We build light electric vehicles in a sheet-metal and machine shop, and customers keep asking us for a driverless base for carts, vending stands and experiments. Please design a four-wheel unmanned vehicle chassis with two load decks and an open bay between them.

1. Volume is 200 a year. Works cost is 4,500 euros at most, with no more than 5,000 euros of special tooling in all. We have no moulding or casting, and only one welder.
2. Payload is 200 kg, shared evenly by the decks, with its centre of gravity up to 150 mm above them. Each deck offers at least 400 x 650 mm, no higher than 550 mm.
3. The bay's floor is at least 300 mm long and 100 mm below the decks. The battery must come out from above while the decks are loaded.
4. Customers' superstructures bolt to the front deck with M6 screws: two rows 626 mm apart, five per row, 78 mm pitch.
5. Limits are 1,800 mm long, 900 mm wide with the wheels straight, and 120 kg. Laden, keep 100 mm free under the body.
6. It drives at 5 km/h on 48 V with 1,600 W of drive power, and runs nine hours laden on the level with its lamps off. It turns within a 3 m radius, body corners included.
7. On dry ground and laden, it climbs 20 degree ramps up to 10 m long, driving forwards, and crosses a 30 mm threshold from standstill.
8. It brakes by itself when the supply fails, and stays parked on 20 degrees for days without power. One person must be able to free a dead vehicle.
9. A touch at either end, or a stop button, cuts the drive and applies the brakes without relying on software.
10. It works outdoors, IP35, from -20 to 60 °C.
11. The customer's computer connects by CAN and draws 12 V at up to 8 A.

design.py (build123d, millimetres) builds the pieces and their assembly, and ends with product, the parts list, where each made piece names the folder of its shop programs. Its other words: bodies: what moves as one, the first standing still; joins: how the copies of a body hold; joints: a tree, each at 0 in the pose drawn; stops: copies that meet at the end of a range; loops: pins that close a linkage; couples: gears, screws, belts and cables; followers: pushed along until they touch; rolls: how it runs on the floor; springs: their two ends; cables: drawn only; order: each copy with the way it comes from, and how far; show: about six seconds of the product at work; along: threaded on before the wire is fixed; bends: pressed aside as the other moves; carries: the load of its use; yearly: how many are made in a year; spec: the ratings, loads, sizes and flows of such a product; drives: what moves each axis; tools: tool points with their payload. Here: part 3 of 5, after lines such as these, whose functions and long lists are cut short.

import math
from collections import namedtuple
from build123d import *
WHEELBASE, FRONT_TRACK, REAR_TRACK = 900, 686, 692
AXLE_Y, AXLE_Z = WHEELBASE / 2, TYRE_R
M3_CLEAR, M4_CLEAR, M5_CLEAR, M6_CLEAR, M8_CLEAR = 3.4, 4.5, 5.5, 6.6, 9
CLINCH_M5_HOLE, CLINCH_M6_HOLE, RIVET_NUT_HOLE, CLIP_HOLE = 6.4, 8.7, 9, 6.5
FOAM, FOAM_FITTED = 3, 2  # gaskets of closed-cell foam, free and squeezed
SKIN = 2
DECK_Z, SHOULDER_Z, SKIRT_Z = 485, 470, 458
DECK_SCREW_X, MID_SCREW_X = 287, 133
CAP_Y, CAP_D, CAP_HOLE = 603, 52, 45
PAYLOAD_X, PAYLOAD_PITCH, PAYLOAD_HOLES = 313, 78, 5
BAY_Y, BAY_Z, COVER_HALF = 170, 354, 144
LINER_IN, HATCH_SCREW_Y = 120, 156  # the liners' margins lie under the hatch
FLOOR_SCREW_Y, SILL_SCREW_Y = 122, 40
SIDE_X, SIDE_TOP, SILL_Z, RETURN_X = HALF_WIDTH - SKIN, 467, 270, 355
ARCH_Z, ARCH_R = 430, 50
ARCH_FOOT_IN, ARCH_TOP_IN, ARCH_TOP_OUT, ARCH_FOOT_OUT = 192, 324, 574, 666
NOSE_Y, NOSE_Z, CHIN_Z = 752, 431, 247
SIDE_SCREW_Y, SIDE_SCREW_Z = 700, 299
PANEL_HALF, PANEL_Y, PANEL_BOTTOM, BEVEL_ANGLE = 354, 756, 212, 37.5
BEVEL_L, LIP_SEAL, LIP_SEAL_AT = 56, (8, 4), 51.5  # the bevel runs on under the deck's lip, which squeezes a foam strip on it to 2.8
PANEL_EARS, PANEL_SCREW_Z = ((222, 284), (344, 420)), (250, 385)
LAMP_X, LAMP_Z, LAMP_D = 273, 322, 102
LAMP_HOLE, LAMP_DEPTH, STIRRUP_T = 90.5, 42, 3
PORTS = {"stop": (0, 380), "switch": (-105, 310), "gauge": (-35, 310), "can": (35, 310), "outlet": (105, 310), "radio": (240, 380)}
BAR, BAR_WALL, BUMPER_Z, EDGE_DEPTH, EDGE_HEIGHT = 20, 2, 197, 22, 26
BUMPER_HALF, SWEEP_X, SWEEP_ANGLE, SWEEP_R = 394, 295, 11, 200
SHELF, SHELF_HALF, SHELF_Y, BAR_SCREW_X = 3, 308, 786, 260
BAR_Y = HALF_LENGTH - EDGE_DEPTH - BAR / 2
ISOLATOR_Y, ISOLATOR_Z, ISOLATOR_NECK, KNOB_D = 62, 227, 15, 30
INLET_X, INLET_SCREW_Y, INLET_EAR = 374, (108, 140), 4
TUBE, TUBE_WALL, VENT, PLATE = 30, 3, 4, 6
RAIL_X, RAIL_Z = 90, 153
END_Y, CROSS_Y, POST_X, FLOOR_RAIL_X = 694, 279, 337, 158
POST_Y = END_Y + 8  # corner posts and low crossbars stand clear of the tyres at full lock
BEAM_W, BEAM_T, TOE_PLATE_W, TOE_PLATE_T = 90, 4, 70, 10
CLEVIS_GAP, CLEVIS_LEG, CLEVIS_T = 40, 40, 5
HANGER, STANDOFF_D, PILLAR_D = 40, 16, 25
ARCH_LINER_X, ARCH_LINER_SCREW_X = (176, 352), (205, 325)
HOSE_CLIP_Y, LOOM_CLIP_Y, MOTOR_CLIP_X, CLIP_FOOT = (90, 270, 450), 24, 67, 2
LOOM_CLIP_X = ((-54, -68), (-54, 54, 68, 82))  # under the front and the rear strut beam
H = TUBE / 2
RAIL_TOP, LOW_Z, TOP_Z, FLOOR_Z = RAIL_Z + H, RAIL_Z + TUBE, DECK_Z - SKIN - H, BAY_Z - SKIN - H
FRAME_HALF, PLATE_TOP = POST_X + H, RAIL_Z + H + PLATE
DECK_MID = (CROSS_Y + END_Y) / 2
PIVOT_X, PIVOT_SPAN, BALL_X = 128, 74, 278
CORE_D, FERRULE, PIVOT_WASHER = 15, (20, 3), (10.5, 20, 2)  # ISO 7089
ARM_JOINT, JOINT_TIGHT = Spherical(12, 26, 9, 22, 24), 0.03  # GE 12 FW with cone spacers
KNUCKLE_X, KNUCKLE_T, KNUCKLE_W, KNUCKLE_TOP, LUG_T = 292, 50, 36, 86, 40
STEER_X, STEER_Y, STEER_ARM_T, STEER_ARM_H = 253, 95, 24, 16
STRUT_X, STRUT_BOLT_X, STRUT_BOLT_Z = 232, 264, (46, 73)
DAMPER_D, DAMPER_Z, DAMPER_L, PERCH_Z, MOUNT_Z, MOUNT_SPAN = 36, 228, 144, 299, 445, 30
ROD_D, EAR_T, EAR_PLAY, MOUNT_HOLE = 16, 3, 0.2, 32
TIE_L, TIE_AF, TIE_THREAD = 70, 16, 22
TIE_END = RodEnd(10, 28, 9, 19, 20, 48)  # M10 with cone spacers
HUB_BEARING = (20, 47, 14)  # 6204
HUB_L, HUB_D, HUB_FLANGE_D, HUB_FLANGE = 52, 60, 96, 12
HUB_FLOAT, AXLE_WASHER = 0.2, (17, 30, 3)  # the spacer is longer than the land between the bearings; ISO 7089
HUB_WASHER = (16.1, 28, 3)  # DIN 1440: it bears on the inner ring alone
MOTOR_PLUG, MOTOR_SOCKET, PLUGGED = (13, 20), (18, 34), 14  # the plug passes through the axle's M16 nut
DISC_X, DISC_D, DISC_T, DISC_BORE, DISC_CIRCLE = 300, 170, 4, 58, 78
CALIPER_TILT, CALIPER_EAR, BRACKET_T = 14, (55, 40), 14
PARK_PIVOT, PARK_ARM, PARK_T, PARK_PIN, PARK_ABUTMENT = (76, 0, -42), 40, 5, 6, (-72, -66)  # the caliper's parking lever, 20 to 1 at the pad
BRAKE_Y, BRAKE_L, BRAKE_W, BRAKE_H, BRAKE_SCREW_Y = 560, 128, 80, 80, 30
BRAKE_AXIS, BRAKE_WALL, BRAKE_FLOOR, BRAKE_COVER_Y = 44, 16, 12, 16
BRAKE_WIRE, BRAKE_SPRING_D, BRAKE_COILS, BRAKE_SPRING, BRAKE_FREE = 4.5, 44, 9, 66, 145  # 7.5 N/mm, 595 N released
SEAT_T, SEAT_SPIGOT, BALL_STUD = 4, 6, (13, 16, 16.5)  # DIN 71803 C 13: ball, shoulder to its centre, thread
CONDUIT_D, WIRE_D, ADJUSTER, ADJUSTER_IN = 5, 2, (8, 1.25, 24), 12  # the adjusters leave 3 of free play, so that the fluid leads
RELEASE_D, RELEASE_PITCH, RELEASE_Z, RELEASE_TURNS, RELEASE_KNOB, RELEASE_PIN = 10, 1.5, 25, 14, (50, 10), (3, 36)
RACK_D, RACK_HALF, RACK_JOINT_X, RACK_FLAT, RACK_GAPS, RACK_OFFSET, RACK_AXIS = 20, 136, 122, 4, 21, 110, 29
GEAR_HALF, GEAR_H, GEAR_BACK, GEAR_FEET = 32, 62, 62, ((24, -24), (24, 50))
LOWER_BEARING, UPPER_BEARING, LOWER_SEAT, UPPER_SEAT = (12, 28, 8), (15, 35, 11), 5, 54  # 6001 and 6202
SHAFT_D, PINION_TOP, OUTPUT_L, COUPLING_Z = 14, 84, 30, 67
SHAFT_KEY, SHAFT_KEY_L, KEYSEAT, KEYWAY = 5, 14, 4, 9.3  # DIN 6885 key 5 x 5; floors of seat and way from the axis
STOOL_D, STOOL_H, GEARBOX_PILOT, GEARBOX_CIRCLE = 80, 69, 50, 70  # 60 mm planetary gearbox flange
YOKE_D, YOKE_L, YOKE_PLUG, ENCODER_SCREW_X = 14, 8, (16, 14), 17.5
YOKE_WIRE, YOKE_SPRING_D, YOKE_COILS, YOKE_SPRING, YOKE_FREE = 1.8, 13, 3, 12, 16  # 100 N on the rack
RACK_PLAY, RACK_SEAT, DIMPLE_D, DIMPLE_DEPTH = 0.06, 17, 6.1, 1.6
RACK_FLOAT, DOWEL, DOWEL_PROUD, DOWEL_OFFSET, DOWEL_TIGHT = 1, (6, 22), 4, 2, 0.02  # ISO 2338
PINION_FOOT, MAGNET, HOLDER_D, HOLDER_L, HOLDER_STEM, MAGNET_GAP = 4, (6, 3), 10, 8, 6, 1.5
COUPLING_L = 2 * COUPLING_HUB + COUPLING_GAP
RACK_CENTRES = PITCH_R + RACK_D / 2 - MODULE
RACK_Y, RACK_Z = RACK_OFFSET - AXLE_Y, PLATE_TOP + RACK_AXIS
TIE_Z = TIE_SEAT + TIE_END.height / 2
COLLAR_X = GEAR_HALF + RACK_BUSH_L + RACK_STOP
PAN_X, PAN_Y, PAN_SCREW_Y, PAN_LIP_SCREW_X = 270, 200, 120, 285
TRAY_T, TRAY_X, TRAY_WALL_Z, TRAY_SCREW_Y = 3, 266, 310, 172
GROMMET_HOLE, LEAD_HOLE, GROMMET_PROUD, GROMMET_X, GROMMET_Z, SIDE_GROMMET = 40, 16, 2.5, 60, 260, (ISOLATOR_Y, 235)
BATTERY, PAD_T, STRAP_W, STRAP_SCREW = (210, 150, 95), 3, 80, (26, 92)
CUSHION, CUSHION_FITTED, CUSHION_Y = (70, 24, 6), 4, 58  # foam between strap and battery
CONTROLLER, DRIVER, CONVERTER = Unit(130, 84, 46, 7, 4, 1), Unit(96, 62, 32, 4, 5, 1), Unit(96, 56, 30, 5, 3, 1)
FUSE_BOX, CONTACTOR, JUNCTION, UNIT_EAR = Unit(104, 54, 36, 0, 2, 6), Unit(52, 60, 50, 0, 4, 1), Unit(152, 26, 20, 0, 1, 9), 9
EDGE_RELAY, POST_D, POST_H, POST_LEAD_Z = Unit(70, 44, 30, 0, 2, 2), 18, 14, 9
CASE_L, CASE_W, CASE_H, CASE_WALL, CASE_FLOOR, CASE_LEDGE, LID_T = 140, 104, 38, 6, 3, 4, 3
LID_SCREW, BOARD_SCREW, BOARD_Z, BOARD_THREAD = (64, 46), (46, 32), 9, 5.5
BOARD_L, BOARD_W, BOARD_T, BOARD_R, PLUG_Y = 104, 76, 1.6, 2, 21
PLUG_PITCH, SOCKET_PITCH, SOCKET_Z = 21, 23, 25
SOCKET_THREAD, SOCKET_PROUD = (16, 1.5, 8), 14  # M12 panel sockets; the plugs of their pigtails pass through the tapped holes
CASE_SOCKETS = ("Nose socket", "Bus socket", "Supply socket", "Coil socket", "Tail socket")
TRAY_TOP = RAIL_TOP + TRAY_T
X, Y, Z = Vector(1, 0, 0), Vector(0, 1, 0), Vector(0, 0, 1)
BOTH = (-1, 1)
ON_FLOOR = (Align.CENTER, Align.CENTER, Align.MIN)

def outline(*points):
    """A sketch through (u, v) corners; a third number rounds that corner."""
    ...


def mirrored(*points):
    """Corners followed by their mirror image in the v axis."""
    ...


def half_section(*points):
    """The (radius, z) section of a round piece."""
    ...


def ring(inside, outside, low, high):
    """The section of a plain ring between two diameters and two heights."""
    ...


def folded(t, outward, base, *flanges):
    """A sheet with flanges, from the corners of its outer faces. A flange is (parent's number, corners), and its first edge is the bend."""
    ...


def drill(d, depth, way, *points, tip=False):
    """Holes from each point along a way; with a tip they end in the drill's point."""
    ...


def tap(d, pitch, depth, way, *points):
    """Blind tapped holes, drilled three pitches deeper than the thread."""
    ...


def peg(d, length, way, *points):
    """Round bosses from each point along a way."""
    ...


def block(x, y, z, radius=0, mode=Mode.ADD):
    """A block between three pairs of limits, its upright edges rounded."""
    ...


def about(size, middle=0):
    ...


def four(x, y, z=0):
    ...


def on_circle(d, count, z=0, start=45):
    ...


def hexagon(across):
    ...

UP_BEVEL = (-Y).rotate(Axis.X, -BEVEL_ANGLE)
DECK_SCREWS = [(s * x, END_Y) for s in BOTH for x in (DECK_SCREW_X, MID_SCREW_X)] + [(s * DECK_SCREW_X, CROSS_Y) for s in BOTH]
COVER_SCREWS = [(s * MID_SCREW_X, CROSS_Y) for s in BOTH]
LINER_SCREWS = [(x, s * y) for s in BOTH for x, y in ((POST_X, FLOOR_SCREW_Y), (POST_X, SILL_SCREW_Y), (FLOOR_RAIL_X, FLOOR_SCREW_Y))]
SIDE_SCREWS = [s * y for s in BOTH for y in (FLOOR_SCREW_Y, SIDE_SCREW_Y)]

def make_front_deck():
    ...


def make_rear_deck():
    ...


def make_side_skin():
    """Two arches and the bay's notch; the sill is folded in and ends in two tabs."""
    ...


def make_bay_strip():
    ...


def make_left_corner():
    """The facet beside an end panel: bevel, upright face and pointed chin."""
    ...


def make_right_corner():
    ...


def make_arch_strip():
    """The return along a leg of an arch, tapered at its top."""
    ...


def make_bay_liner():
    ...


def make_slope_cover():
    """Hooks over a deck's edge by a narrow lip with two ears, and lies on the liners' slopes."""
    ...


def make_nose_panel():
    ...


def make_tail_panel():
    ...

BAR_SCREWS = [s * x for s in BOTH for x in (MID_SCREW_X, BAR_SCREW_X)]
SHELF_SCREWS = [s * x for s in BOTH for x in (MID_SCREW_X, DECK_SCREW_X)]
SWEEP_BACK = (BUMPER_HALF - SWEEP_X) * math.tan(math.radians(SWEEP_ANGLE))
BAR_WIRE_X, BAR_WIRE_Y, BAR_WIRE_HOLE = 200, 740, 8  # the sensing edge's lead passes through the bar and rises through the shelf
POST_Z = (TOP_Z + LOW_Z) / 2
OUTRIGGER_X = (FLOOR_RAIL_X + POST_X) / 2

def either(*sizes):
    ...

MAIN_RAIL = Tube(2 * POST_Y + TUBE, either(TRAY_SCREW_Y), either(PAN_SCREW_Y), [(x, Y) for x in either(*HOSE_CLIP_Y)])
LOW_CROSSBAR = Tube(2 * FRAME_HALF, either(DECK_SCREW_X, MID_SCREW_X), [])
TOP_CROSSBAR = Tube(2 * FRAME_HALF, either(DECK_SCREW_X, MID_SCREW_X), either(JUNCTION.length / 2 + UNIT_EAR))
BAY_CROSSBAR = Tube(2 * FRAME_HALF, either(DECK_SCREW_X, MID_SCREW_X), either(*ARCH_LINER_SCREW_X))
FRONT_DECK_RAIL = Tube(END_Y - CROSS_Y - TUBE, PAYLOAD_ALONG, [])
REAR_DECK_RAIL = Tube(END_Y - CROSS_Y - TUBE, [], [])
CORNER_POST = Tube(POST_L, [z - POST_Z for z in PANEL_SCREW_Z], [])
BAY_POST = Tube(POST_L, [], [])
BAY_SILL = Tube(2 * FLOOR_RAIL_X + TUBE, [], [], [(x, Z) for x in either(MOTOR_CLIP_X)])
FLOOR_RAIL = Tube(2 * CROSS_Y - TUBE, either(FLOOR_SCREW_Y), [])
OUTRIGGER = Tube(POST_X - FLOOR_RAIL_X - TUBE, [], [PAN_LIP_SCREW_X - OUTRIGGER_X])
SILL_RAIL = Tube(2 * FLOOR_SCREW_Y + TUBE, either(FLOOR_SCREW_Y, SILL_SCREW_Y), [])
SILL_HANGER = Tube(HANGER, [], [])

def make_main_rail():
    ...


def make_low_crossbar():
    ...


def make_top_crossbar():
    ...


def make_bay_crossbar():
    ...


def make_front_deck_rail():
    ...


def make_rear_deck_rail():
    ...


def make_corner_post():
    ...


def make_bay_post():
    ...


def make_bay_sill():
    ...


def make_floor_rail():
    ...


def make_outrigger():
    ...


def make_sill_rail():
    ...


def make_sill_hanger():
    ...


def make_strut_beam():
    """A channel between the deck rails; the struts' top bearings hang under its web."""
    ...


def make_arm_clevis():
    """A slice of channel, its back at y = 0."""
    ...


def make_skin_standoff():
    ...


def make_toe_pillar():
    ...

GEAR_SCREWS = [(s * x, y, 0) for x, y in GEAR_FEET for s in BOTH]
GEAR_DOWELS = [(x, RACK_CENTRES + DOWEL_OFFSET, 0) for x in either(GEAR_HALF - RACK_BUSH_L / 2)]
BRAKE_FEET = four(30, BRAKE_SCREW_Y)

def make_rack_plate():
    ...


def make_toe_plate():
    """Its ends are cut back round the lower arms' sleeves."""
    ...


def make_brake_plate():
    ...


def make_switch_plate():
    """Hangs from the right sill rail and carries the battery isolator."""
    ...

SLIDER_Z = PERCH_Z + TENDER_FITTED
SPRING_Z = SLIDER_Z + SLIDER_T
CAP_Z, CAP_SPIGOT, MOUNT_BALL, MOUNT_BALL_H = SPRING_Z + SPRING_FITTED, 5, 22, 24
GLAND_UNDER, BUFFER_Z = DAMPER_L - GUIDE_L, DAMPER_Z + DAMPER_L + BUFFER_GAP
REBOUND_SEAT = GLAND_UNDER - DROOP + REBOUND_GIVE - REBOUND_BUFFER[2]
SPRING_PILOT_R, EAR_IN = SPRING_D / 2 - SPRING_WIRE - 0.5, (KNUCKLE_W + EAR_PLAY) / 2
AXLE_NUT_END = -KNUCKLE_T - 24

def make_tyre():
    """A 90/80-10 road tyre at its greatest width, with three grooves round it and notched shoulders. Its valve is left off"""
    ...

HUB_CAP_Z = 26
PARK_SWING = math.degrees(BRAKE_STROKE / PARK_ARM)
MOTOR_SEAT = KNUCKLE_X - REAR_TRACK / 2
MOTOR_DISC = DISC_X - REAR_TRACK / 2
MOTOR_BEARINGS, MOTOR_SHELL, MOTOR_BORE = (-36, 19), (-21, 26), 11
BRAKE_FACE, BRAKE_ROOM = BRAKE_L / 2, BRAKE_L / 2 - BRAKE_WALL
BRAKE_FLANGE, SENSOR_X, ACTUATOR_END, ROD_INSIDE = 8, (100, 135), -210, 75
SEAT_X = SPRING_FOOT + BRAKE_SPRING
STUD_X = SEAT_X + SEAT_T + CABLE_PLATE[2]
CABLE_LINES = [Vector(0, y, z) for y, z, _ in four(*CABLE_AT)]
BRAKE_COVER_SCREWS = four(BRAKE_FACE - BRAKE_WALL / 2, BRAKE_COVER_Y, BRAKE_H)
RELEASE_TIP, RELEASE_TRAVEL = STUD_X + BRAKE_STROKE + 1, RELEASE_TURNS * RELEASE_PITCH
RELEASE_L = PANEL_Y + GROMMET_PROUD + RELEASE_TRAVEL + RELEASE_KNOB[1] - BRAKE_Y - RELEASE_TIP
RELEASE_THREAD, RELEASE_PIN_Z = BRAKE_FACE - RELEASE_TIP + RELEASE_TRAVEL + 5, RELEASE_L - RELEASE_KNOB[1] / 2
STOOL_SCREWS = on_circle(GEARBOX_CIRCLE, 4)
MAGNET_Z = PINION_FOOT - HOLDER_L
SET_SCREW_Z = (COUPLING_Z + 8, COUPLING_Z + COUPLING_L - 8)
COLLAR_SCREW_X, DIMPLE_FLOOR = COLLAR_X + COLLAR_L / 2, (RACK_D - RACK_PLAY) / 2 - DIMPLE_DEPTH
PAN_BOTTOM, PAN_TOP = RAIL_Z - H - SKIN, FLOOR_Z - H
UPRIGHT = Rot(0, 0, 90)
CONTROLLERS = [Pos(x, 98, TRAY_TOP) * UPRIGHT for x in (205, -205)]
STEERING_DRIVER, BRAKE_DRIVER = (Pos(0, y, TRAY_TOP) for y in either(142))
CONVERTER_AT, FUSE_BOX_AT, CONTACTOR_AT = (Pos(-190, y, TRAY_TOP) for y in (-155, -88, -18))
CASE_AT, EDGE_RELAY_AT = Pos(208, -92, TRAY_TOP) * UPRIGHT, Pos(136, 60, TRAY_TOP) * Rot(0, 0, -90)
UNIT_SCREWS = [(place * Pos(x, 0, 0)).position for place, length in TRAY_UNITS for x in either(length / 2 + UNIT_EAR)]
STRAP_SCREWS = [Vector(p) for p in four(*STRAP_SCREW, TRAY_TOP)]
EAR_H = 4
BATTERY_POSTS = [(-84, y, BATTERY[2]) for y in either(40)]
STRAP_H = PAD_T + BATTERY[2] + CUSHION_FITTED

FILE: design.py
def make_post_boot():
    """Seals on a battery post and, by its spout along x, on the cable. Lead and boot go on at the bench, one pole at a time, so that no post is bare near the strap."""
    r, top = POST_D / 2, POST_H + 3
    with BuildPart() as part:
        revolve(half_section((0, 0), (r + 3, 0), (r + 3, top, 3), (0, top)), Axis.Z)
        peg(12, r + 15, X, (0, 0, POST_LEAD_Z))
        drill(POST_D - 1.2, POST_H, Z, (0, 0, 0))
        drill(7, r + 15, X, (0, 0, POST_LEAD_Z))
    return part.part


def make_battery_pad():
    with BuildPart() as part:
        block(about(BATTERY[0]), about(BATTERY[1]), (0, PAD_T), 8)
    return part.part


def make_battery_cushion():
    with BuildPart() as part:
        block(about(CUSHION[0]), about(CUSHION[1]), (0, CUSHION[2]), 3)
    return part.part


def make_battery_strap():
    """A hat over the battery, with a hook down each of its ends; powder coated, so that it is no conductor."""
    (end, side), top, foot, w, hook = (size / 2 + 0.5 + SKIN for size in BATTERY[:2]), STRAP_H + SKIN, STRAP_SCREW[1] + 10, STRAP_W / 2, 18
    cross = mirrored((w, -side), (w, -hook), (end, -hook), (end, hook), (w, hook), (w, side))
    flanges = [(0, [(x, -hook, top), (x, hook, top), (x, hook, top - 25), (x, -hook, top - 25)]) for x in either(end)]
    for s in BOTH:
        heel = [(w, s * side, SKIN), (-w, s * side, SKIN)]
        flanges.append((0, [(-w, s * side, top), (w, s * side, top), *heel]))
        flanges.append((len(flanges), [*heel, (-w, s * foot, SKIN), (w, s * foot, SKIN)]))
    with BuildPart() as part:
        add(folded(SKIN, Z, [(x, y, top) for x, y in cross], *flanges))
        drill(M5_CLEAR, SKIN, Z, *four(*STRAP_SCREW))
    return part.part


def terminals(unit):
    """The tops of a unit's keyed sockets, in rows from its +x end."""
    pitch = (unit.width - 8) / unit.sockets
    return [(unit.length / 2 - 12 - 16 * row, pitch * (k - (unit.sockets - 1) / 2), unit.height + 6) for row in range(unit.rows) for k in range(unit.sockets)]


def boxed_unit(unit, hole=M5_CLEAR):
    """A potted case with two ears, cooling fins and sockets."""
    with BuildPart() as part:
        block(about(unit.length + 4 * UNIT_EAR), about(20), (0, EAR_H), 6)
        block(about(unit.length), about(unit.width), (0, unit.height), 4)
        for k in range(unit.fins):
            block((-unit.length / 2, unit.length / 2 - 28), about(5, (unit.width - 6) / unit.fins * (k - (unit.fins - 1) / 2)), (unit.height - 7, unit.height), mode=Mode.SUBTRACT)
        for x, y, z in terminals(unit):
            block(about(14, x), about((unit.width - 8) / unit.sockets - 2, y), (unit.height, z), 2)
        drill(hole, EAR_H, Z, *((x, 0, 0) for x in either(unit.length / 2 + UNIT_EAR)))
    return part.part


def make_motor_controller():
    return boxed_unit(CONTROLLER)


def make_servo_driver():
    return boxed_unit(DRIVER)


def make_converter():
    return boxed_unit(CONVERTER)


def make_fuse_box():
    return boxed_unit(FUSE_BOX)


def make_contactor():
    return boxed_unit(CONTACTOR)


def make_edge_relay():
    return boxed_unit(EDGE_RELAY)


def make_junction_box():
    return boxed_unit(JUNCTION, M6_CLEAR)


PLUG_X, SOCKET_X = ([pitch * (k - (len(CASE_SOCKETS) - 1) / 2) for k in range(len(CASE_SOCKETS))] for pitch in (PLUG_PITCH, SOCKET_PITCH))


def case_room(wider=0):
    """The plan of the pocket, which leaves a post in each corner for the lid's screws."""
    x, y, post, r = CASE_L / 2 - CASE_WALL + wider, CASE_W / 2 - CASE_WALL + wider, 9, 4.4
    half = mirrored((x, y - post, r + wider), (x - post, y - post, r - wider), (x - post, y, r + wider))
    return outline(*half, *((-u, -v, radius) for u, v, radius in half))


def make_controller_case():
    """Four bosses carry the board; the gasket lies on a ledge inside the lid's screws."""
    with BuildPart() as part:
        block(about(CASE_L + 4 * UNIT_EAR), about(CASE_W), (0, EAR_H), 6)
        block(about(CASE_L), about(CASE_W), (0, CASE_H), 4)
        extrude(Plane.XY.offset(CASE_FLOOR) * case_room(), CASE_H, mode=Mode.SUBTRACT)
        extrude(Plane.XY.offset(CASE_H - FOAM_FITTED) * case_room(CASE_LEDGE), FOAM_FITTED, mode=Mode.SUBTRACT)
        peg(8, BOARD_Z - CASE_FLOOR, Z, *four(*BOARD_SCREW, CASE_FLOOR))
        tap(3, 0.5, BOARD_THREAD, -Z, *four(*BOARD_SCREW, BOARD_Z))
        tap(4, 0.7, 10, -Z, *four(*LID_SCREW, CASE_H))
        drill(M5_CLEAR, EAR_H, Z, *((x, 0, 0) for x in either(CASE_L / 2 + UNIT_EAR)))
        drill(SOCKET_THREAD[0], CASE_WALL + 3, -Y, *((x, CASE_W / 2, SOCKET_Z) for x in SOCKET_X))
    return part.part


def make_controller_gasket():
    with BuildPart() as part:
        extrude(case_room(CASE_LEDGE - 0.2), FOAM)
        extrude(case_room(), FOAM, mode=Mode.SUBTRACT)
    return part.part


def make_controller_lid():
    with BuildPart() as part:
        block(about(CASE_L), about(CASE_W), (0, LID_T), 4)
        drill(M4_CLEAR, LID_T, Z, *four(*LID_SCREW))
    return part.part


def make_controller_board():
    with BuildPart() as part:
        block(about(BOARD_L), about(BOARD_W), (0, BOARD_T), BOARD_R)
        drill(3.2, BOARD_T, Z, *four(*BOARD_SCREW))
    return part.part


PORT_DEPTH = 34


def panel_device(*head):
    """A 22 mm device: its head above z = 0, an M22 barrel and its terminals behind."""
    with BuildPart() as part:
        revolve(half_section((0, -PORT_DEPTH), (9, -PORT_DEPTH), (9, -16), (11, -16), (11, 0), *head), Axis.Z)
    return part.part


def make_stop_button():
    return panel_device((15, 0), (15, 8), (8, 10), (8, 18), (20, 18), (20, 26, 5), (0, 29))


def make_power_switch():
    return panel_device((14, 0), (13, 3), (9, 3), (9, 6, 1), (0, 6))


def make_charge_gauge():
    return panel_device((18, 0), (18, 5, 1), (15, 5), (15, 4), (0, 4))


def make_panel_socket():
    return panel_device((14, 0), (14, 3), (11, 3), (11, 13), (8, 13), (8, 4), (0, 4))


def make_radio_receiver():
    """A puck that stays behind the bumper's bar."""
    return panel_device((22, 0), (22, 12, 4), (14, 20, 6), (0, 20))


def make_panel_nut():
    with BuildPart() as part:
        extrude(hexagon(27), 5)
        drill(22, 5, Z, (0, 0, 0))
    return part.part


ISOLATOR_BACK, KNOB_SCREW_Z = 34, 3
ISOLATOR_STUDS = [(x, 0, -ISOLATOR_BACK - 10) for x in either(11)]


def make_isolator():
    """Its body lies behind the plate, z = 0; the neck passes through."""
    with BuildPart() as part:
        block(about(44), about(40), (-ISOLATOR_BACK, 0), 6)
        peg(22, ISOLATOR_NECK, Z, (0, 0, 0))
        peg(10, 10, Z, (0, 0, ISOLATOR_NECK), *ISOLATOR_STUDS)
    return part.part


def make_stud_boot():
    """Covers one of the isolator's studs and grips its cable; z = 0 is the isolator's back."""
    with BuildPart() as part:
        revolve(half_section((4.8, 0), (9, 0), (9, 12, 2), (5.5, 15), (5.5, 18), (3.5, 18), (3.5, 10), (4.8, 10)), Axis.Z)
    return part.part


def make_isolator_knob():
    with BuildPart() as part:
        revolve(half_section((5, 0), (11, 0), (11, 6), (KNOB_D / 2, 8), (KNOB_D / 2, 15, 3), (0, 17), (0, 10), (5, 10)), Axis.Z)
        drill(3, 11, -Y, (0, 0, KNOB_SCREW_Z))
    return part.part


def make_charge_inlet():
    """Hangs under the sill, z = 0; the lead leaves its deep end."""
    with BuildPart() as part:
        block(about(24), (-226, -122), (-16, 0), 3)
        block(about(24), (-160, -122), (-52, -16), 6)
        block(about(24), (-130, -98), (-INLET_EAR, 0), 3)
        drill(M6_CLEAR, INLET_EAR, -Z, *((0, -y, 0) for y in INLET_SCREW_Y))
        drill(13, 50, -Z, *((0, -y, -INLET_EAR) for y in INLET_SCREW_Y))
    return part.part


def make_inlet_cover():
    """The head of its catch shows on the outer side."""
    with BuildPart() as part:
        block(about(24), (-230, -160), (-36, -16), 3)
        peg(9, 1.5, -X, (-12, -190, -26))
    return part.part


# ---------------------------------------------------------------- standard parts

BUTTON_HEADS = {4: (7.6, 2.2, 2.5), 5: (9.5, 2.75, 3), 6: (10.5, 3.3, 4), 8: (14, 4.4, 5)}  # ISO 7380: diameter, height, key
CAP_HEADS = {3: (5.5, 2.5), 5: (8.5, 4), 6: (10, 5), 8: (13, 6), 10: (16, 8)}  # ISO 4762: diameter, key
HEX_HEADS = {8: (13, 5.3), 10: (16, 6.4), 12: (18, 7.5)}  # ISO 4017: across flats, height
LOCK_NUTS = {8: (13, 6.8, 9.2), 10: (16, 8.4, 11.4), 16: (24, 14.8, 19.6)}  # ISO 7040: across flats, hexagon, overall
THIN_NUTS = {8: (13, 4), 10: (16, 5)}  # ISO 4035
CLINCH_NUTS = {5: (8.7, 2, CLINCH_M5_HOLE), 6: (11, 4, CLINCH_M6_HOLE)}
RIVET_NUT_L = 14


def shank(d, length):
    return ((0, -length), (d / 2 - 0.6, -length), (d / 2, 0.6 - length), (d / 2, 0))


def button_screw(d, length):
    head, height, key = BUTTON_HEADS[d]
    with BuildPart() as part:
        revolve(half_section(*shank(d, length), (head / 2, 0), (head / 2, 0.3 * height), (0.3 * head, height), (0, height)), Axis.Z)
        extrude(Plane.XY.offset(height) * hexagon(key), -0.6 * height, mode=Mode.SUBTRACT)
    return part.part


def cap_screw(d, length):
    head, key = CAP_HEADS[d]
    with BuildPart() as part:
        revolve(half_section(*shank(d, length), (head / 2, 0), (head / 2, 0.9 * d), (head / 2 - 0.1 * d, d), (0, d)), Axis.Z)
        extrude(Plane.XY.offset(d) * hexagon(key), -0.55 * d, mode=Mode.SUBTRACT)
    return part.part


def hex_bolt(d, length):
    across, height = HEX_HEADS[d]
    with BuildPart() as part:
        revolve(half_section(*shank(d, length), (0, 0)), Axis.Z)
        extrude(hexagon(across), height)
    return part.part


def set_screw(d, length):
    with BuildPart() as part:
        revolve(half_section(*shank(d, length), (0, 0)), Axis.Z)
        extrude(hexagon(d / 2), -0.39 * length, mode=Mode.SUBTRACT)
    return part.part


def lock_nut(d):
    across, body, overall = LOCK_NUTS[d]
    with BuildPart() as part:
        extrude(hexagon(across), body)
        revolve(half_section((0, body), (0.47 * across, body), (0.4 * across, overall), (0, overall)), Axis.Z)
        drill(d, overall, Z, (0, 0, 0))
    return part.part


def thin_nut(d):
    across, height = THIN_NUTS[d]
    with BuildPart() as part:
        extrude(hexagon(across), height)
        drill(d, height, Z, (0, 0, 0))
    return part.part


def clinch_nut(d):
    body, height, hole = CLINCH_NUTS[d]
    with BuildPart() as part:
        revolve(half_section((d / 2, -0.9), (hole / 2, -0.9), (hole / 2, 0), (body / 2, 0), (body / 2, height), (d / 2, height)), Axis.Z)
    return part.part


def make_rivet_nut():  # drawn without its knurl, small head and the bulge of setting
    with BuildPart() as part:
        revolve(ring(6, RIVET_NUT_HOLE, -RIVET_NUT_L, 0), Axis.Z)
    return part.part


def washer(bore, outside, t):
    with BuildPart() as part:
        revolve(ring(bore, outside, 0, t), Axis.Z)
    return part.part


def dowel(d, length):
    with BuildPart() as part:
        Cylinder(d / 2, length, align=ON_FLOOR)
        chamfer(part.edges().filter_by(GeomType.CIRCLE), 0.1 * d)
    return part.part


def cable_clip(d, wall):
    """A tie on a split arrowhead that snaps behind a wall; the cable runs along x."""
    middle, stem, barb = (-2.5, 0, CLIP_FOOT + d / 2), CLIP_HOLE / 2 - 0.05, CLIP_HOLE / 2 + 0.5
    with BuildPart() as part:
        revolve(half_section((0, -wall - 5), (2.4, -wall - 5), (barb, -wall), (stem, -wall), (stem, 0), (5.5, 0), (5.5, 1.5), (0, 1.5)), Axis.Z)
        block(about(2 * barb), about(3.6), (-wall - 5, 0), mode=Mode.SUBTRACT)
        peg(d + 3, 5, X, middle)
        drill(d + 0.2, 5, X, middle)
    return part.part


def make_case_socket():
    """An M12 socket with its key, sealed under a hexagon of 18."""
    d, pitch, length = SOCKET_THREAD
    with BuildPart() as part:
        extrude(hexagon(18), 4)
        revolve(half_section(*shank(d, length), (6, 0), (6, SOCKET_PROUD - 0.5), (5.5, SOCKET_PROUD), (0, SOCKET_PROUD)), Axis.Z)
        block(about(1.6), (3, 4.4), (SOCKET_PROUD - 6, SOCKET_PROUD), mode=Mode.SUBTRACT)
    return part.part


def make_magnet():
    with BuildPart() as part:
        Cylinder(MAGNET[0] / 2, MAGNET[1], align=ON_FLOOR)
    return part.part


# ---------------------------------------------------------------- where the copies stand

def at(point, way=Z, across=None):
    return Plane(Vector(point), x_dir=across, z_dir=way).location


def each(frames, *places):
    return [frame * place for frame in frames for place in places]


def nuts_in(tube):
    return [at(X * x + way * H, way) for way, places in ((Z, tube.up), (-Z, tube.down)) for x in places]


HERE, TURNED, FLIPPED = Location(), Rot(0, 0, 180), Rot(180, 0, 0)
FRONT, REAR = TURNED, HERE
ENDS, SIDES = [FRONT, REAR], [HERE, TURNED]
OUTBOARD, STANDING = Rot(0, 90, 0), Rot(0, 90, 0)

# Each corner: x outboard; its hand is the side on which the middle of the vehicle lies
Corner = namedtuple("Corner", "name frame hand track")
CORNERS = [Corner("front left", Pos(0, -AXLE_Y, 0), 1, FRONT_TRACK), Corner("front right", Pos(0, -AXLE_Y, 0) * TURNED, -1, FRONT_TRACK),
           Corner("rear left", Pos(0, AXLE_Y, 0), -1, REAR_TRACK), Corner("rear right", Pos(0, AXLE_Y, 0) * TURNED, 1, REAR_TRACK)]
AXLES = [c.frame for c in CORNERS]
ARMS = each(AXLES, Pos(PIVOT_X, 0, RAIL_Z))
PIVOTS = each(ARMS, *(at((0, s * PIVOT_SPAN, 0), s * Y) for s in BOTH))
BALL_JOINTS = each(AXLES, Pos(BALL_X, 0, RAIL_Z))
KNUCKLES = each(AXLES, Pos(KNUCKLE_X, 0, AXLE_Z))
STRUTS = each(AXLES, Pos(STRUT_X, 0, 0))
STRUT_BOLTS = [c.frame * at((STRUT_BOLT_X, 0, AXLE_Z + z), -c.hand * Y) for c in CORNERS for z in STRUT_BOLT_Z]
CALIPERS = [k * at((0, 0, 0), X, Vector(0, -c.hand * math.cos(math.radians(CALIPER_TILT)), math.sin(math.radians(CALIPER_TILT)))) for c, k in zip(CORNERS, KNUCKLES)]
WHEELS = [c.frame * at((c.track / 2, 0, AXLE_Z), X, -Z) for c in CORNERS]
DISCS = each(AXLES, at((DISC_X, 0, AXLE_Z), X, -Z))
STUBS = each(KNUCKLES[:2], OUTBOARD)
TIE_SPAN = math.hypot(STEER_X - RACK_JOINT_X, STEER_Y - RACK_OFFSET)
TIE_ANGLE = math.degrees(math.atan2(STEER_Y - RACK_OFFSET, STEER_X - RACK_JOINT_X))
TIES = [c.frame * Pos((RACK_JOINT_X + STEER_X) / 2, c.hand * (RACK_OFFSET + STEER_Y) / 2, TIE_Z) * Rot(0, 0, c.hand * TIE_ANGLE) for c in CORNERS]
INNER_JOINTS, OUTER_JOINTS = each(TIES, Pos(-TIE_SPAN / 2, 0, 0)), each(TIES, Pos(TIE_SPAN / 2, 0, 0) * TURNED)
FRONT_WHEELS, MOTORS = each(WHEELS[:2], Rot(0, 0, 22.5)), each(WHEELS[2:], HERE)
FRONT_DISCS = each(DISCS[:2], Rot(0, 0, 22.5))
HUB_BEARINGS = each(FRONT_DISCS, HERE, Pos(0, 0, HUB_L - HUB_BEARING[2]))
MOTOR_BEARING_AT = each(MOTORS, *(Pos(0, 0, z) for z in MOTOR_BEARINGS))

GEAR = Pos(0, RACK_Y - RACK_CENTRES, PLATE_TOP)
RACK = GEAR * Pos(0, RACK_CENTRES, RACK_AXIS)
RACK_ENDS = [RACK * at((0, 0, 0), s * X, -s * Z) for s in BOTH]
YOKE = RACK * at((0, (RACK_D - RACK_PLAY) / 2, 0), Y)
SCREW_IN_CONE = 0.3 * (DIMPLE_D - 4.8)  # how far the tip of an M6 set screw enters the drill's point
GEARBOX = GEAR * Pos(0, 0, GEAR_H + STOOL_H)
BRAKE = Pos(0, BRAKE_Y, PLATE_TOP) * UPRIGHT
BRAKE_LINE = BRAKE * Pos(0, 0, BRAKE_AXIS)
BRAKE_SEAT = BRAKE_LINE * at((SEAT_X, 0, 0), X, Y)
ADJUSTERS = [BRAKE_LINE * at(line + X * (ADJUSTER_IN - BRAKE_FACE), -X, Z) for line in CABLE_LINES]
RELEASE = BRAKE_LINE * at((RELEASE_TIP, 0, RELEASE_Z), X, Y)
PARKING_LEVERS = each(CALIPERS, Pos(PARK_PIVOT) * Rot(0, -PARK_SWING / 2, 0))
BOOTS = [Pos(0, 0, TRAY_TOP + PAD_T) * Pos(post) * Rot(0, 0, turn) for post, turn in zip(BATTERY_POSTS, (209, 180))]
AXLE_ENDS = each(MOTORS, at((0, 0, MOTOR_SEAT + AXLE_NUT_END), -Z))
CASE_SOCKET_AT = [CASE_AT * at((x, CASE_W / 2, SOCKET_Z), Y, X) for x in SOCKET_X]
LAMPS = [FRONT * at((s * LAMP_X, PANEL_Y + FOAM_FITTED, LAMP_Z), Y, X) for s in BOTH]
PORT_AT = {name: at((x, PANEL_Y, z), Y, X) for name, (x, z) in PORTS.items()}
BUMPERS = each(ENDS, Pos(0, BAR_Y, BUMPER_Z))
SWITCH = at((PLATE - FRAME_HALF, ISOLATOR_Y, ISOLATOR_Z), -X, -Y)
INLET = Pos(-INLET_X, 0, SILL_Z)
JUNCTIONS = each(ENDS, Pos(0, END_Y, TOP_Z - H) * FLIPPED)


def arch_strip(foot, top, s):
    """On the inside of the skin, flush with a leg of an arch."""
    up = Vector(0, s * (top - foot), ARCH_Z - SILL_Z).normalized()
    behind = X.cross(up) * math.copysign(1, s * (top - foot))
    return Plane(Vector(SIDE_X - SKIN, s * foot, SILL_Z) + up * 5 + behind * SKIN / 2, x_dir=X, z_dir=X.cross(up)).location


INNER_LEG, OUTER_LEG = (ARCH_FOOT_IN, ARCH_TOP_IN), (ARCH_FOOT_OUT, ARCH_TOP_OUT)
TAILWARD = list(zip(SIDES, (1, -1)))  # each side skin, and the sign of its own y that points to the tail

FRAME = {
    "Main rail": (MAIN_RAIL, each(SIDES, Pos(RAIL_X, 0, RAIL_Z) * UPRIGHT)),
    "Low crossbar": (LOW_CROSSBAR, each(ENDS, Pos(0, POST_Y, LOW_Z) * Rot(-90, 0, 0))),
    "Top crossbar": (TOP_CROSSBAR, each(ENDS, Pos(0, END_Y, TOP_Z))),
    "Bay sill": (BAY_SILL, each(ENDS, Pos(0, CROSS_Y, LOW_Z))),
    "Corner post": (CORNER_POST, each(SIDES, *(Pos(POST_X, y, POST_Z) * at((0, 0, 0), X, Z) for y in either(POST_Y)))),
    "Bay post": (BAY_POST, each(SIDES, *(Pos(FLOOR_RAIL_X, y, POST_Z) * STANDING for y in either(CROSS_Y)))),
    "Bay crossbar": (BAY_CROSSBAR, each(ENDS, Pos(0, CROSS_Y, TOP_Z))),
    "Front deck rail": (FRONT_DECK_RAIL, [Pos(x, -DECK_MID, TOP_Z) * UPRIGHT for x in either(PAYLOAD_X)]),
    "Rear deck rail": (REAR_DECK_RAIL, [Pos(x, DECK_MID, TOP_Z) * UPRIGHT for x in either(PAYLOAD_X)]),
    "Floor rail": (FLOOR_RAIL, each(SIDES, Pos(FLOOR_RAIL_X, 0, FLOOR_Z) * UPRIGHT)),
    "Outrigger": (OUTRIGGER, each(SIDES, *(Pos(OUTRIGGER_X, y, FLOOR_Z) for y in either(FLOOR_SCREW_Y)))),
    "Sill rail": (SILL_RAIL, each(SIDES, Pos(POST_X, 0, FLOOR_Z) * UPRIGHT)),
    "Sill hanger": (SILL_HANGER, each(SIDES, *(Pos(POST_X, y, FLOOR_Z - H - HANGER / 2) * STANDING for y in either(FLOOR_SCREW_Y)))),
}
BARS = {"Front bar": BUMPERS[0], "Rear bar": BUMPERS[1]}
RIVET_NUTS = [(f"{name}-{k + 1}", place * nut) for name, (tube, places) in FRAME.items() for k, place in enumerate(places) for nut in nuts_in(tube)]

BAR_NUTS = [(f"{name}-1", place * Pos(x, 0, BAR / 2)) for name, place in BARS.items() for x in BAR_SCREWS]
TUBE_CLIPS = [(f"Main rail-{k + 1}", rail * at(X * x + way * H, way, X)) for k, rail in enumerate(FRAME["Main rail"][1]) for x, way in MAIN_RAIL.clips]
BEAM_CLIPS = [(f"Strut beam-{k + 1}", ENDS[k] * at((x, AXLE_Y + y, TOP_Z - H), -Z, Y)) for k, looms in enumerate(LOOM_CLIP_X) for x in looms for y in either(LOOM_CLIP_Y)]
BAR_END = Pos(BUMPER_HALF, -SWEEP_BACK, 0) * Rot(0, 0, -SWEEP_ANGLE), Pos(-BUMPER_HALF, -SWEEP_BACK, 0) * Rot(0, 0, 180 + SWEEP_ANGLE)

PLACES = {
    **{name: places for name, (tube, places) in FRAME.items()},
    "Strut beam": each(ENDS, Pos(0, AXLE_Y, TOP_Z - H)),
    "Arm clevis": each(AXLES, *(Pos(RAIL_X + H, y, RAIL_Z) * Rot(0, 0, -90) for y in either(PIVOT_SPAN))),
    "Skin standoff": each(SIDES, *(at((FRAME_HALF, y, SIDE_SCREW_Z), X) for y in SIDE_SCREWS)),
    "Rack plate": [GEAR * Pos(0, 0, -PLATE)],
    "Toe plate": [Pos(0, -RACK_Y, RAIL_TOP)],
    "Toe pillar": [Pos(x, -RACK_Y, RAIL_TOP + TOE_PLATE_T) for x in either(RACK_JOINT_X)],
    "Brake plate": [Pos(0, BRAKE_Y, RAIL_TOP)],
    "Switch plate": [SWITCH],
    "Rivet nut": [place for tube, place in RIVET_NUTS],
    # body
    "Front deck": [FRONT], "Rear deck": [REAR], "Nose panel": [FRONT], "Tail panel": [REAR],
    "Side skin": SIDES, "Bay strip": SIDES, "Left corner": SIDES, "Right corner": SIDES, "Bay liner": SIDES, "Slope cover": ENDS,
    "Arch strip": [side * arch_strip(*leg, s) for side, tail in TAILWARD for leg, s in ((INNER_LEG, -tail), (INNER_LEG, tail), (OUTER_LEG, tail))],
    "Nose strip": [side * arch_strip(*OUTER_LEG, -tail) for side, tail in TAILWARD],
    "Hatch": [Pos(0, 0, BAY_Z)],
    "Arch liner": each(ENDS, *(Pos(x, 0, 0) for x in either(sum(ARCH_LINER_SCREW_X) / 2))),
    "Deck cap": each(ENDS, Pos(0, CAP_Y, DECK_Z)),
    "Lip seal": each(ENDS, Pos(Vector(0, PANEL_Y, NOSE_Z) + UP_BEVEL * LIP_SEAL_AT) * Rot(-BEVEL_ANGLE, 0, 0)),
    "Lamp housing": LAMPS, "Lamp halo": LAMPS, "Lamp reflector": LAMPS, "Lamp lens": LAMPS, "Lamp clamp": LAMPS,
    "Lamp gasket": each(LAMPS, Pos(0, 0, -FOAM_FITTED)),
    "Lamp screw": each(LAMPS, Pos(0, 0, -LAMP_DEPTH - STIRRUP_T) * FLIPPED),
    "Deck screw": each(ENDS, *(Pos(x, y, DECK_Z) for x, y in DECK_SCREWS)),
    "Cover screw": each(ENDS, *(Pos(x, y, DECK_Z + SKIN) for x, y in COVER_SCREWS)),
    "Liner screw": each(SIDES, *(Pos(x, y, BAY_Z) for x, y in LINER_SCREWS)),
    "Hatch screw": [at(p) for p in four(MID_SCREW_X, HATCH_SCREW_Y, BAY_Z + SKIN)],
    "Hatch nut": [at(p, -Z) for p in four(MID_SCREW_X, HATCH_SCREW_Y, BAY_Z - SKIN)],
    "Side screw": each(SIDES, *(at((SIDE_X, y, SIDE_SCREW_Z), X) for y in SIDE_SCREWS)),
    "Panel screw": each(SIDES, *(at((PANEL_HALF, y, z), X) for y in either(POST_Y) for z in PANEL_SCREW_Z)),
    "Arch liner screw": each(ENDS, *(at((x, CROSS_Y, TOP_Z - H - SKIN), -Z) for x in either(*ARCH_LINER_SCREW_X))),
    # bumpers
    "Bumper shelf": ENDS, "Front bar": BUMPERS[:1], "Rear bar": BUMPERS[1:], "Front edge": BUMPERS[:1], "Rear edge": BUMPERS[1:],
    "Bar plug": each(each(BUMPERS[:1], *BAR_END) + each(BUMPERS[1:], *each(SIDES, Pos(BUMPER_HALF, 0, 0))), OUTBOARD),
    "Bar nut": [place for bar, place in BAR_NUTS],
    "Shelf screw": each(ENDS, *(at((x, POST_Y + H + SHELF, LOW_Z), Y) for x in SHELF_SCREWS)),
    "Bar screw": each(BUMPERS, *(Pos(x, 0, BAR / 2 + SHELF) for x in BAR_SCREWS)),
    # suspension
    "Arm plate": each(ARMS, Rot(0, 0, -90)), "Arm sleeve": PIVOTS, "Arm bush shell": PIVOTS, "Arm bush": PIVOTS, "Arm bush core": PIVOTS,
    "Arm boss": BALL_JOINTS, "Arm bearing": BALL_JOINTS, "Arm ball": BALL_JOINTS, "Arm circlip": each(BALL_JOINTS, Pos(0, 0, ARM_JOINT.width / 2)),
    "Ball bolt": each(BALL_JOINTS, Pos(0, 0, -ARM_JOINT.height / 2) * FLIPPED),
    "Pivot washer": each(PIVOTS, *(at((0, 0, s * (CLEVIS_GAP / 2 + CLEVIS_T)), s * Z) for s in (1, -1))),
    "Pivot bolt": each(PIVOTS, Pos(0, 0, CLEVIS_GAP / 2 + CLEVIS_T + PIVOT_WASHER[2])),
    "Pivot nut": each(PIVOTS, Pos(0, 0, -CLEVIS_GAP / 2 - CLEVIS_T - PIVOT_WASHER[2]) * FLIPPED),
    "Left knuckle": [k for c, k in zip(CORNERS, KNUCKLES) if c.hand > 0],
    "Right knuckle": [k for c, k in zip(CORNERS, KNUCKLES) if c.hand < 0],
    "Damper body": each(STRUTS, Pos(0, 0, DAMPER_Z)), "Damper rod": each(STRUTS, Pos(0, 0, DAMPER_Z)),
    "Bump rubber": each(STRUTS, Pos(0, 0, BUFFER_Z)), "Rebound buffer": each(STRUTS, Pos(0, 0, DAMPER_Z + REBOUND_SEAT)),
    "Tender spring": each(STRUTS, Pos(0, 0, PERCH_Z)), "Spring slider": each(STRUTS, Pos(0, 0, SLIDER_Z)), "Road spring": each(STRUTS, Pos(0, 0, SPRING_Z)), "Spring cap": each(STRUTS, Pos(0, 0, CAP_Z)),
    "Top mount": each(STRUTS, Pos(0, 0, MOUNT_Z)), "Top ball": each(STRUTS, Pos(0, 0, MOUNT_Z)),
    "Top nut": each(STRUTS, Pos(0, 0, MOUNT_Z + MOUNT_BALL_H / 2)),
    "Mount screw": each(STRUTS, *(Pos(x, 0, TOP_Z - H + BEAM_T) for x in either(MOUNT_SPAN))),
    "Strut bolt": each(STRUT_BOLTS, Pos(0, 0, EAR_IN + EAR_T)),
    "Strut nut": each(STRUT_BOLTS, Pos(0, 0, -EAR_IN - EAR_T) * FLIPPED),
    "Tie rod": each(TIES, OUTBOARD),
    "Tie jam nut": each(TIES, *(at((s * TIE_L / 2, 0, 0), s * X) for s in BOTH)),
    "Tie end": INNER_JOINTS + OUTER_JOINTS, "Tie ball": INNER_JOINTS + OUTER_JOINTS,
    "Tie bolt": each(INNER_JOINTS + OUTER_JOINTS, Pos(0, 0, TIE_END.height / 2)),
    # wheels and brakes
    "Front tyre": FRONT_WHEELS, "Front rim": FRONT_WHEELS, "Hub cap": each(FRONT_WHEELS, Pos(0, 0, HUB_CAP_Z)),
    "Front hub": FRONT_DISCS, "Stub axle": STUBS, "Stub key": STUBS, "Hub spacer": each(FRONT_DISCS, Pos(0, 0, HUB_BEARING[2])),
    "Hub bearing inner": HUB_BEARINGS, "Hub bearing outer": HUB_BEARINGS,
    "Hub washer": each(FRONT_DISCS, Pos(0, 0, HUB_L)), "Hub nut": each(FRONT_DISCS, Pos(0, 0, HUB_L + HUB_WASHER[2])),
    "Axle washer": each(KNUCKLES, at((-KNUCKLE_T, 0, 0), -X)),
    "Axle nut": each(KNUCKLES, at((-KNUCKLE_T - AXLE_WASHER[2], 0, 0), -X)),
    "Brake disc": FRONT_DISCS + DISCS[2:],
    "Wheel screw": each(FRONT_DISCS, *(at(p, -Z) for p in on_circle(DISC_CIRCLE, 4))),
    "Disc screw": each(DISCS[2:], *(at(p, -Z) for p in on_circle(DISC_CIRCLE, 4))),
    "Caliper": CALIPERS, "Parking lever": PARKING_LEVERS,
    "Caliper screw": each(CALIPERS, *(at((CALIPER_EAR[0], y, -BRACKET_T - 10), -Z) for y in either(CALIPER_EAR[1]))),
    **{name: MOTORS for name in ("Rear tyre", "Motor rim", "Motor magnets", "Motor inner cover", "Motor outer cover", "Motor axle", "Motor stator", "Motor winding", "Motor Hall board")},
    "Motor cap": each(MOTORS, Pos(0, 0, MOTOR_BEARINGS[1] + HUB_BEARING[2] + 4)),
    "Motor seal": each(MOTORS, Pos(0, 0, MOTOR_DISC + 1)),
    "Motor bearing inner": MOTOR_BEARING_AT, "Motor bearing outer": MOTOR_BEARING_AT,
    "Motor plug": AXLE_ENDS, "Motor socket": each(AXLE_ENDS, Pos(0, 0, MOTOR_PLUG[1] - PLUGGED)),
    "Brake housing": [BRAKE], "Brake actuator": [BRAKE_LINE], "Brake rod": [BRAKE_LINE], "Master cylinder": [BRAKE_LINE], "Master piston": [BRAKE_LINE],
    "Brake spring": [BRAKE_SEAT * Pos(0, 0, -BRAKE_SPRING)], "Brake spring seat": [BRAKE_SEAT], "Cable plate": [BRAKE_SEAT * Pos(0, 0, SEAT_T)], "Ball stud": [BRAKE_SEAT * Pos(0, 0, STUD_X - SEAT_X)],
    "Cable nipple": [BRAKE_LINE * at(line + X * STUD_X, X, Y) for line in CABLE_LINES], "Cable adjuster": ADJUSTERS, "Adjuster nut": each(ADJUSTERS, Pos(0, 0, ADJUSTER_IN)),
    "Release screw": [RELEASE], "Release nut": [RELEASE * Pos(0, 0, BRAKE_ROOM - RELEASE_TIP) * FLIPPED], "Release knob": [RELEASE * Pos(0, 0, RELEASE_L - RELEASE_KNOB[1])],
    "Release pin": [RELEASE * at((-RELEASE_PIN[1] / 2, 0, RELEASE_PIN_Z), X)], "Release grommet": [RELEASE * Pos(0, 0, PANEL_Y - BRAKE_Y - RELEASE_TIP)],
    "Brake cover": [BRAKE], "Brake cover screw": [BRAKE * at(Vector(p) + Z * SKIN) for p in BRAKE_COVER_SCREWS],
    "Pressure sensor": [BRAKE_LINE * at((x, 22, 0), Y, Z) for x in SENSOR_X],
    "Cylinder screw": [BRAKE_LINE * at((s * (BRAKE_FACE + BRAKE_FLANGE), y, 0), s * X) for s in BOTH for y in either(BRAKE_SCREW_Y)],
    "Brake foot screw": [BRAKE * at(Vector(p) - Z * PLATE, -Z) for p in BRAKE_FEET],
    # steering gear
    "Steering housing": [GEAR], "Pinion": [GEAR], "Rack": [RACK], "Steering encoder": [GEAR],
    "Rack bush": each(RACK_ENDS, Pos(0, 0, GEAR_HALF)), "Bellows": each(RACK_ENDS, Pos(0, 0, GEAR_HALF)),
    "Rack collar": each(RACK_ENDS, Pos(0, 0, COLLAR_X)),
    "Collar screw": each(RACK_ENDS, at((0, DIMPLE_FLOOR - SCREW_IN_CONE + 8, COLLAR_SCREW_X), Y)),
    "Lower bearing inner": [GEAR * Pos(0, 0, LOWER_SEAT)], "Lower bearing outer": [GEAR * Pos(0, 0, LOWER_SEAT)],
    "Upper bearing inner": [GEAR * Pos(0, 0, UPPER_SEAT)], "Upper bearing outer": [GEAR * Pos(0, 0, UPPER_SEAT)],
    "Magnet holder": [GEAR * Pos(0, 0, PINION_FOOT)], "Encoder magnet": [GEAR * Pos(0, 0, MAGNET_Z)],
    "Gear dowel": [GEAR * at(Vector(p) - Z * DOWEL_PROUD) for p in GEAR_DOWELS],
    "Stool plug": [GEAR * at((STOOL_D / 2 - 0.5, 0, SET_SCREW_Z[1]), X)],
    "Encoder screw": [GEAR * at((x, 0, -14), -Z) for x in either(ENCODER_SCREW_X)],
    "Yoke": [YOKE], "Yoke spring": [YOKE * Pos(0, 0, YOKE_L)], "Yoke plug": [YOKE * Pos(0, 0, YOKE_L + YOKE_SPRING + 10)],
    "Pinion key": [GEAR], "Coupling hub": each([GEAR * Pos(0, 0, COUPLING_Z)], HERE, Pos(0, 0, COUPLING_L) * FLIPPED), "Coupling spider": [GEAR * Pos(0, 0, COUPLING_Z + COUPLING_L / 2)],
    "Coupling screw": [GEAR * at((KEYSEAT + SHAFT_KEY + 6, 0, z), X) for z in SET_SCREW_Z],
    "Motor stool": [GEAR * Pos(0, 0, GEAR_H)], "Steering motor": [GEARBOX], "Steering output": [GEARBOX],
    "Gearbox screw": [GEARBOX * at(p + Z * 8) for p in STOOL_SCREWS],
    "Housing screw": [GEAR * at(Vector(p) - Z * PLATE, -Z) for p in GEAR_SCREWS],
    # belly box and electrics
    "Belly pan": [HERE], "Tray": [HERE],
    "Pan screw": [at(p, -Z) for p in four(RAIL_X, PAN_SCREW_Y, PAN_BOTTOM) + four(PAN_LIP_SCREW_X, FLOOR_SCREW_Y, PAN_TOP - SKIN)],
    "Tray screw": [at(p) for p in four(RAIL_X, TRAY_SCREW_Y, TRAY_TOP)],
    "Tray nut": [at(p - Z * TRAY_T, -Z) for p in UNIT_SCREWS + STRAP_SCREWS],
    "Tray grommet": each(ENDS, *(at((x, PAN_Y, GROMMET_Z), Y) for x in either(GROMMET_X))),
    "Pan grommet": [at((-PAN_X, *SIDE_GROMMET), -X)],
    "Shelf grommet": each(ENDS, Pos(BAR_WIRE_X, BAR_WIRE_Y, BUMPER_Z + BAR / 2 + SHELF)),
    "Cable clip": [place for tube, place in TUBE_CLIPS], "Loom clip": [place for beam, place in BEAM_CLIPS],
    "Motor cable clip": [at((x, CROSS_Y, LOW_Z + H), Z, Y) for x in either(MOTOR_CLIP_X)],
    "Junction box": JUNCTIONS, "Junction screw": each(JUNCTIONS, *(Pos(x, 0, EAR_H) for x in TOP_CROSSBAR.down)),
    "Battery pad": [Pos(0, 0, TRAY_TOP)], "Battery": [Pos(0, 0, TRAY_TOP + PAD_T)], "Battery strap": [Pos(0, 0, TRAY_TOP)], "Plus boot": BOOTS[:1], "Minus boot": BOOTS[1:],
    "Battery cushion": [Pos(0, y, TRAY_TOP + STRAP_H - CUSHION[2]) for y in either(CUSHION_Y)],
    "Strap screw": [at(p + Z * SKIN) for p in STRAP_SCREWS],
    "Unit screw": [at(p + Z * EAR_H) for p in UNIT_SCREWS],
    "Motor controller": CONTROLLERS, "Steering driver": [STEERING_DRIVER], "Brake driver": [BRAKE_DRIVER], "Converter": [CONVERTER_AT], "Fuse box": [FUSE_BOX_AT], "Contactor": [CONTACTOR_AT], "Edge relay": [EDGE_RELAY_AT],
    "Controller case": [CASE_AT], "Controller board": [CASE_AT * Pos(0, 0, BOARD_Z)], "Controller lid": [CASE_AT * Pos(0, 0, CASE_H)],
    "Controller gasket": [CASE_AT * Pos(0, 0, CASE_H - FOAM_FITTED)],
    "Board screw": [CASE_AT * at(p) for p in four(*BOARD_SCREW, BOARD_Z + BOARD_T)],
    "Lid screw": [CASE_AT * at(p) for p in four(*LID_SCREW, CASE_H + LID_T)],
    **{name: [place] for name, place in zip(CASE_SOCKETS, CASE_SOCKET_AT)},
    "Stop button": [PORT_AT["stop"]], "Power switch": [PORT_AT["switch"]], "Charge gauge": [PORT_AT["gauge"]],
    "CAN socket": [PORT_AT["can"]], "Outlet": [PORT_AT["outlet"]], "Radio receiver": [PORT_AT["radio"]],
    "Panel nut": each(PORT_AT.values(), Pos(0, 0, -SKIN) * FLIPPED) + [SWITCH * Pos(0, 0, PLATE)],
    "Isolator": [SWITCH], "Isolator knob": [SWITCH * Pos(0, 0, ISOLATOR_NECK)], "Knob screw": [SWITCH * at((0, -11, ISOLATOR_NECK + KNOB_SCREW_Z), -Y)],
    "Stud boot": [SWITCH * at((x, y, -ISOLATOR_BACK), -Z) for x, y, z in ISOLATOR_STUDS],
    "Charge inlet": [INLET], "Inlet cover": [INLET],
    "Inlet nut": [INLET * Pos(0, -y, SKIN) for y in INLET_SCREW_Y],
    "Inlet screw": [INLET * at((0, -y, -INLET_EAR), -Z) for y in INLET_SCREW_Y],
}


def copies(name, piece):
    return [place * piece for place in PLACES[name]]


if __name__ == "__main__":
    tyre, body_screw, case_socket = make_tyre(), button_screw(6, 16), make_case_socket()
    assembly = Compound(children=[
        *copies("Main rail", make_main_rail()),  # Main rail
        *copies("Low crossbar", make_low_crossbar()),  # Low crossbar
        *copies("Top crossbar", make_top_crossbar()),  # Top crossbar
        *copies("Bay sill", make_bay_sill()),  # Bay sill
        *copies("Corner post", make_corner_post()),  # Corner post
        *copies("Bay post", make_bay_post()),  # Bay post
        *copies("Bay crossbar", make_bay_crossbar()),  # Bay crossbar
        *copies("Front deck rail", make_front_deck_rail()),  # Front deck rail
        *copies("Rear deck rail", make_rear_deck_rail()),  # Rear deck rail
        *copies("Floor rail", make_floor_rail()),  # Floor rail
        *copies("Outrigger", make_outrigger()),  # Outrigger
        *copies("Sill rail", make_sill_rail()),  # Sill rail
        *copies("Sill hanger", make_sill_hanger()),  # Sill hanger
        *copies("Strut beam", make_strut_beam()),  # Strut beam
        *copies("Arm clevis", make_arm_clevis()),  # Arm clevis
        *copies("Skin standoff", make_skin_standoff()),  # Skin standoff
        *copies("Rack plate", make_rack_plate()),  # Rack plate
        *copies("Toe plate", make_toe_plate()),  # Toe plate
        *copies("Toe pillar", make_toe_pillar()),  # Toe pillar
        *copies("Brake plate", make_brake_plate()),  # Brake plate
        *copies("Switch plate", make_switch_plate()),  # Switch plate
        *copies("Rivet nut", make_rivet_nut()),  # Rivet nut
        *copies("Front deck", make_front_deck()),  # Front deck
        *copies("Rear deck", make_rear_deck()),  # Rear deck
        *copies("Nose panel", make_nose_panel()),  # Nose panel
        *copies("Tail panel", make_tail_panel()),  # Tail panel
        *copies("Side skin", make_side_skin()),  # Side skin
        *copies("Bay strip", make_bay_strip()),  # Bay strip
        *copies("Left corner", make_left_corner()),  # Left corner
        *copies("Right corner", make_right_corner()),  # Right corner
        *copies("Bay liner", make_bay_liner()),  # Bay liner
        *copies("Slope cover", make_slope_cover()),  # Slope cover
        *copies("Arch strip", make_arch_strip()),  # Arch strip
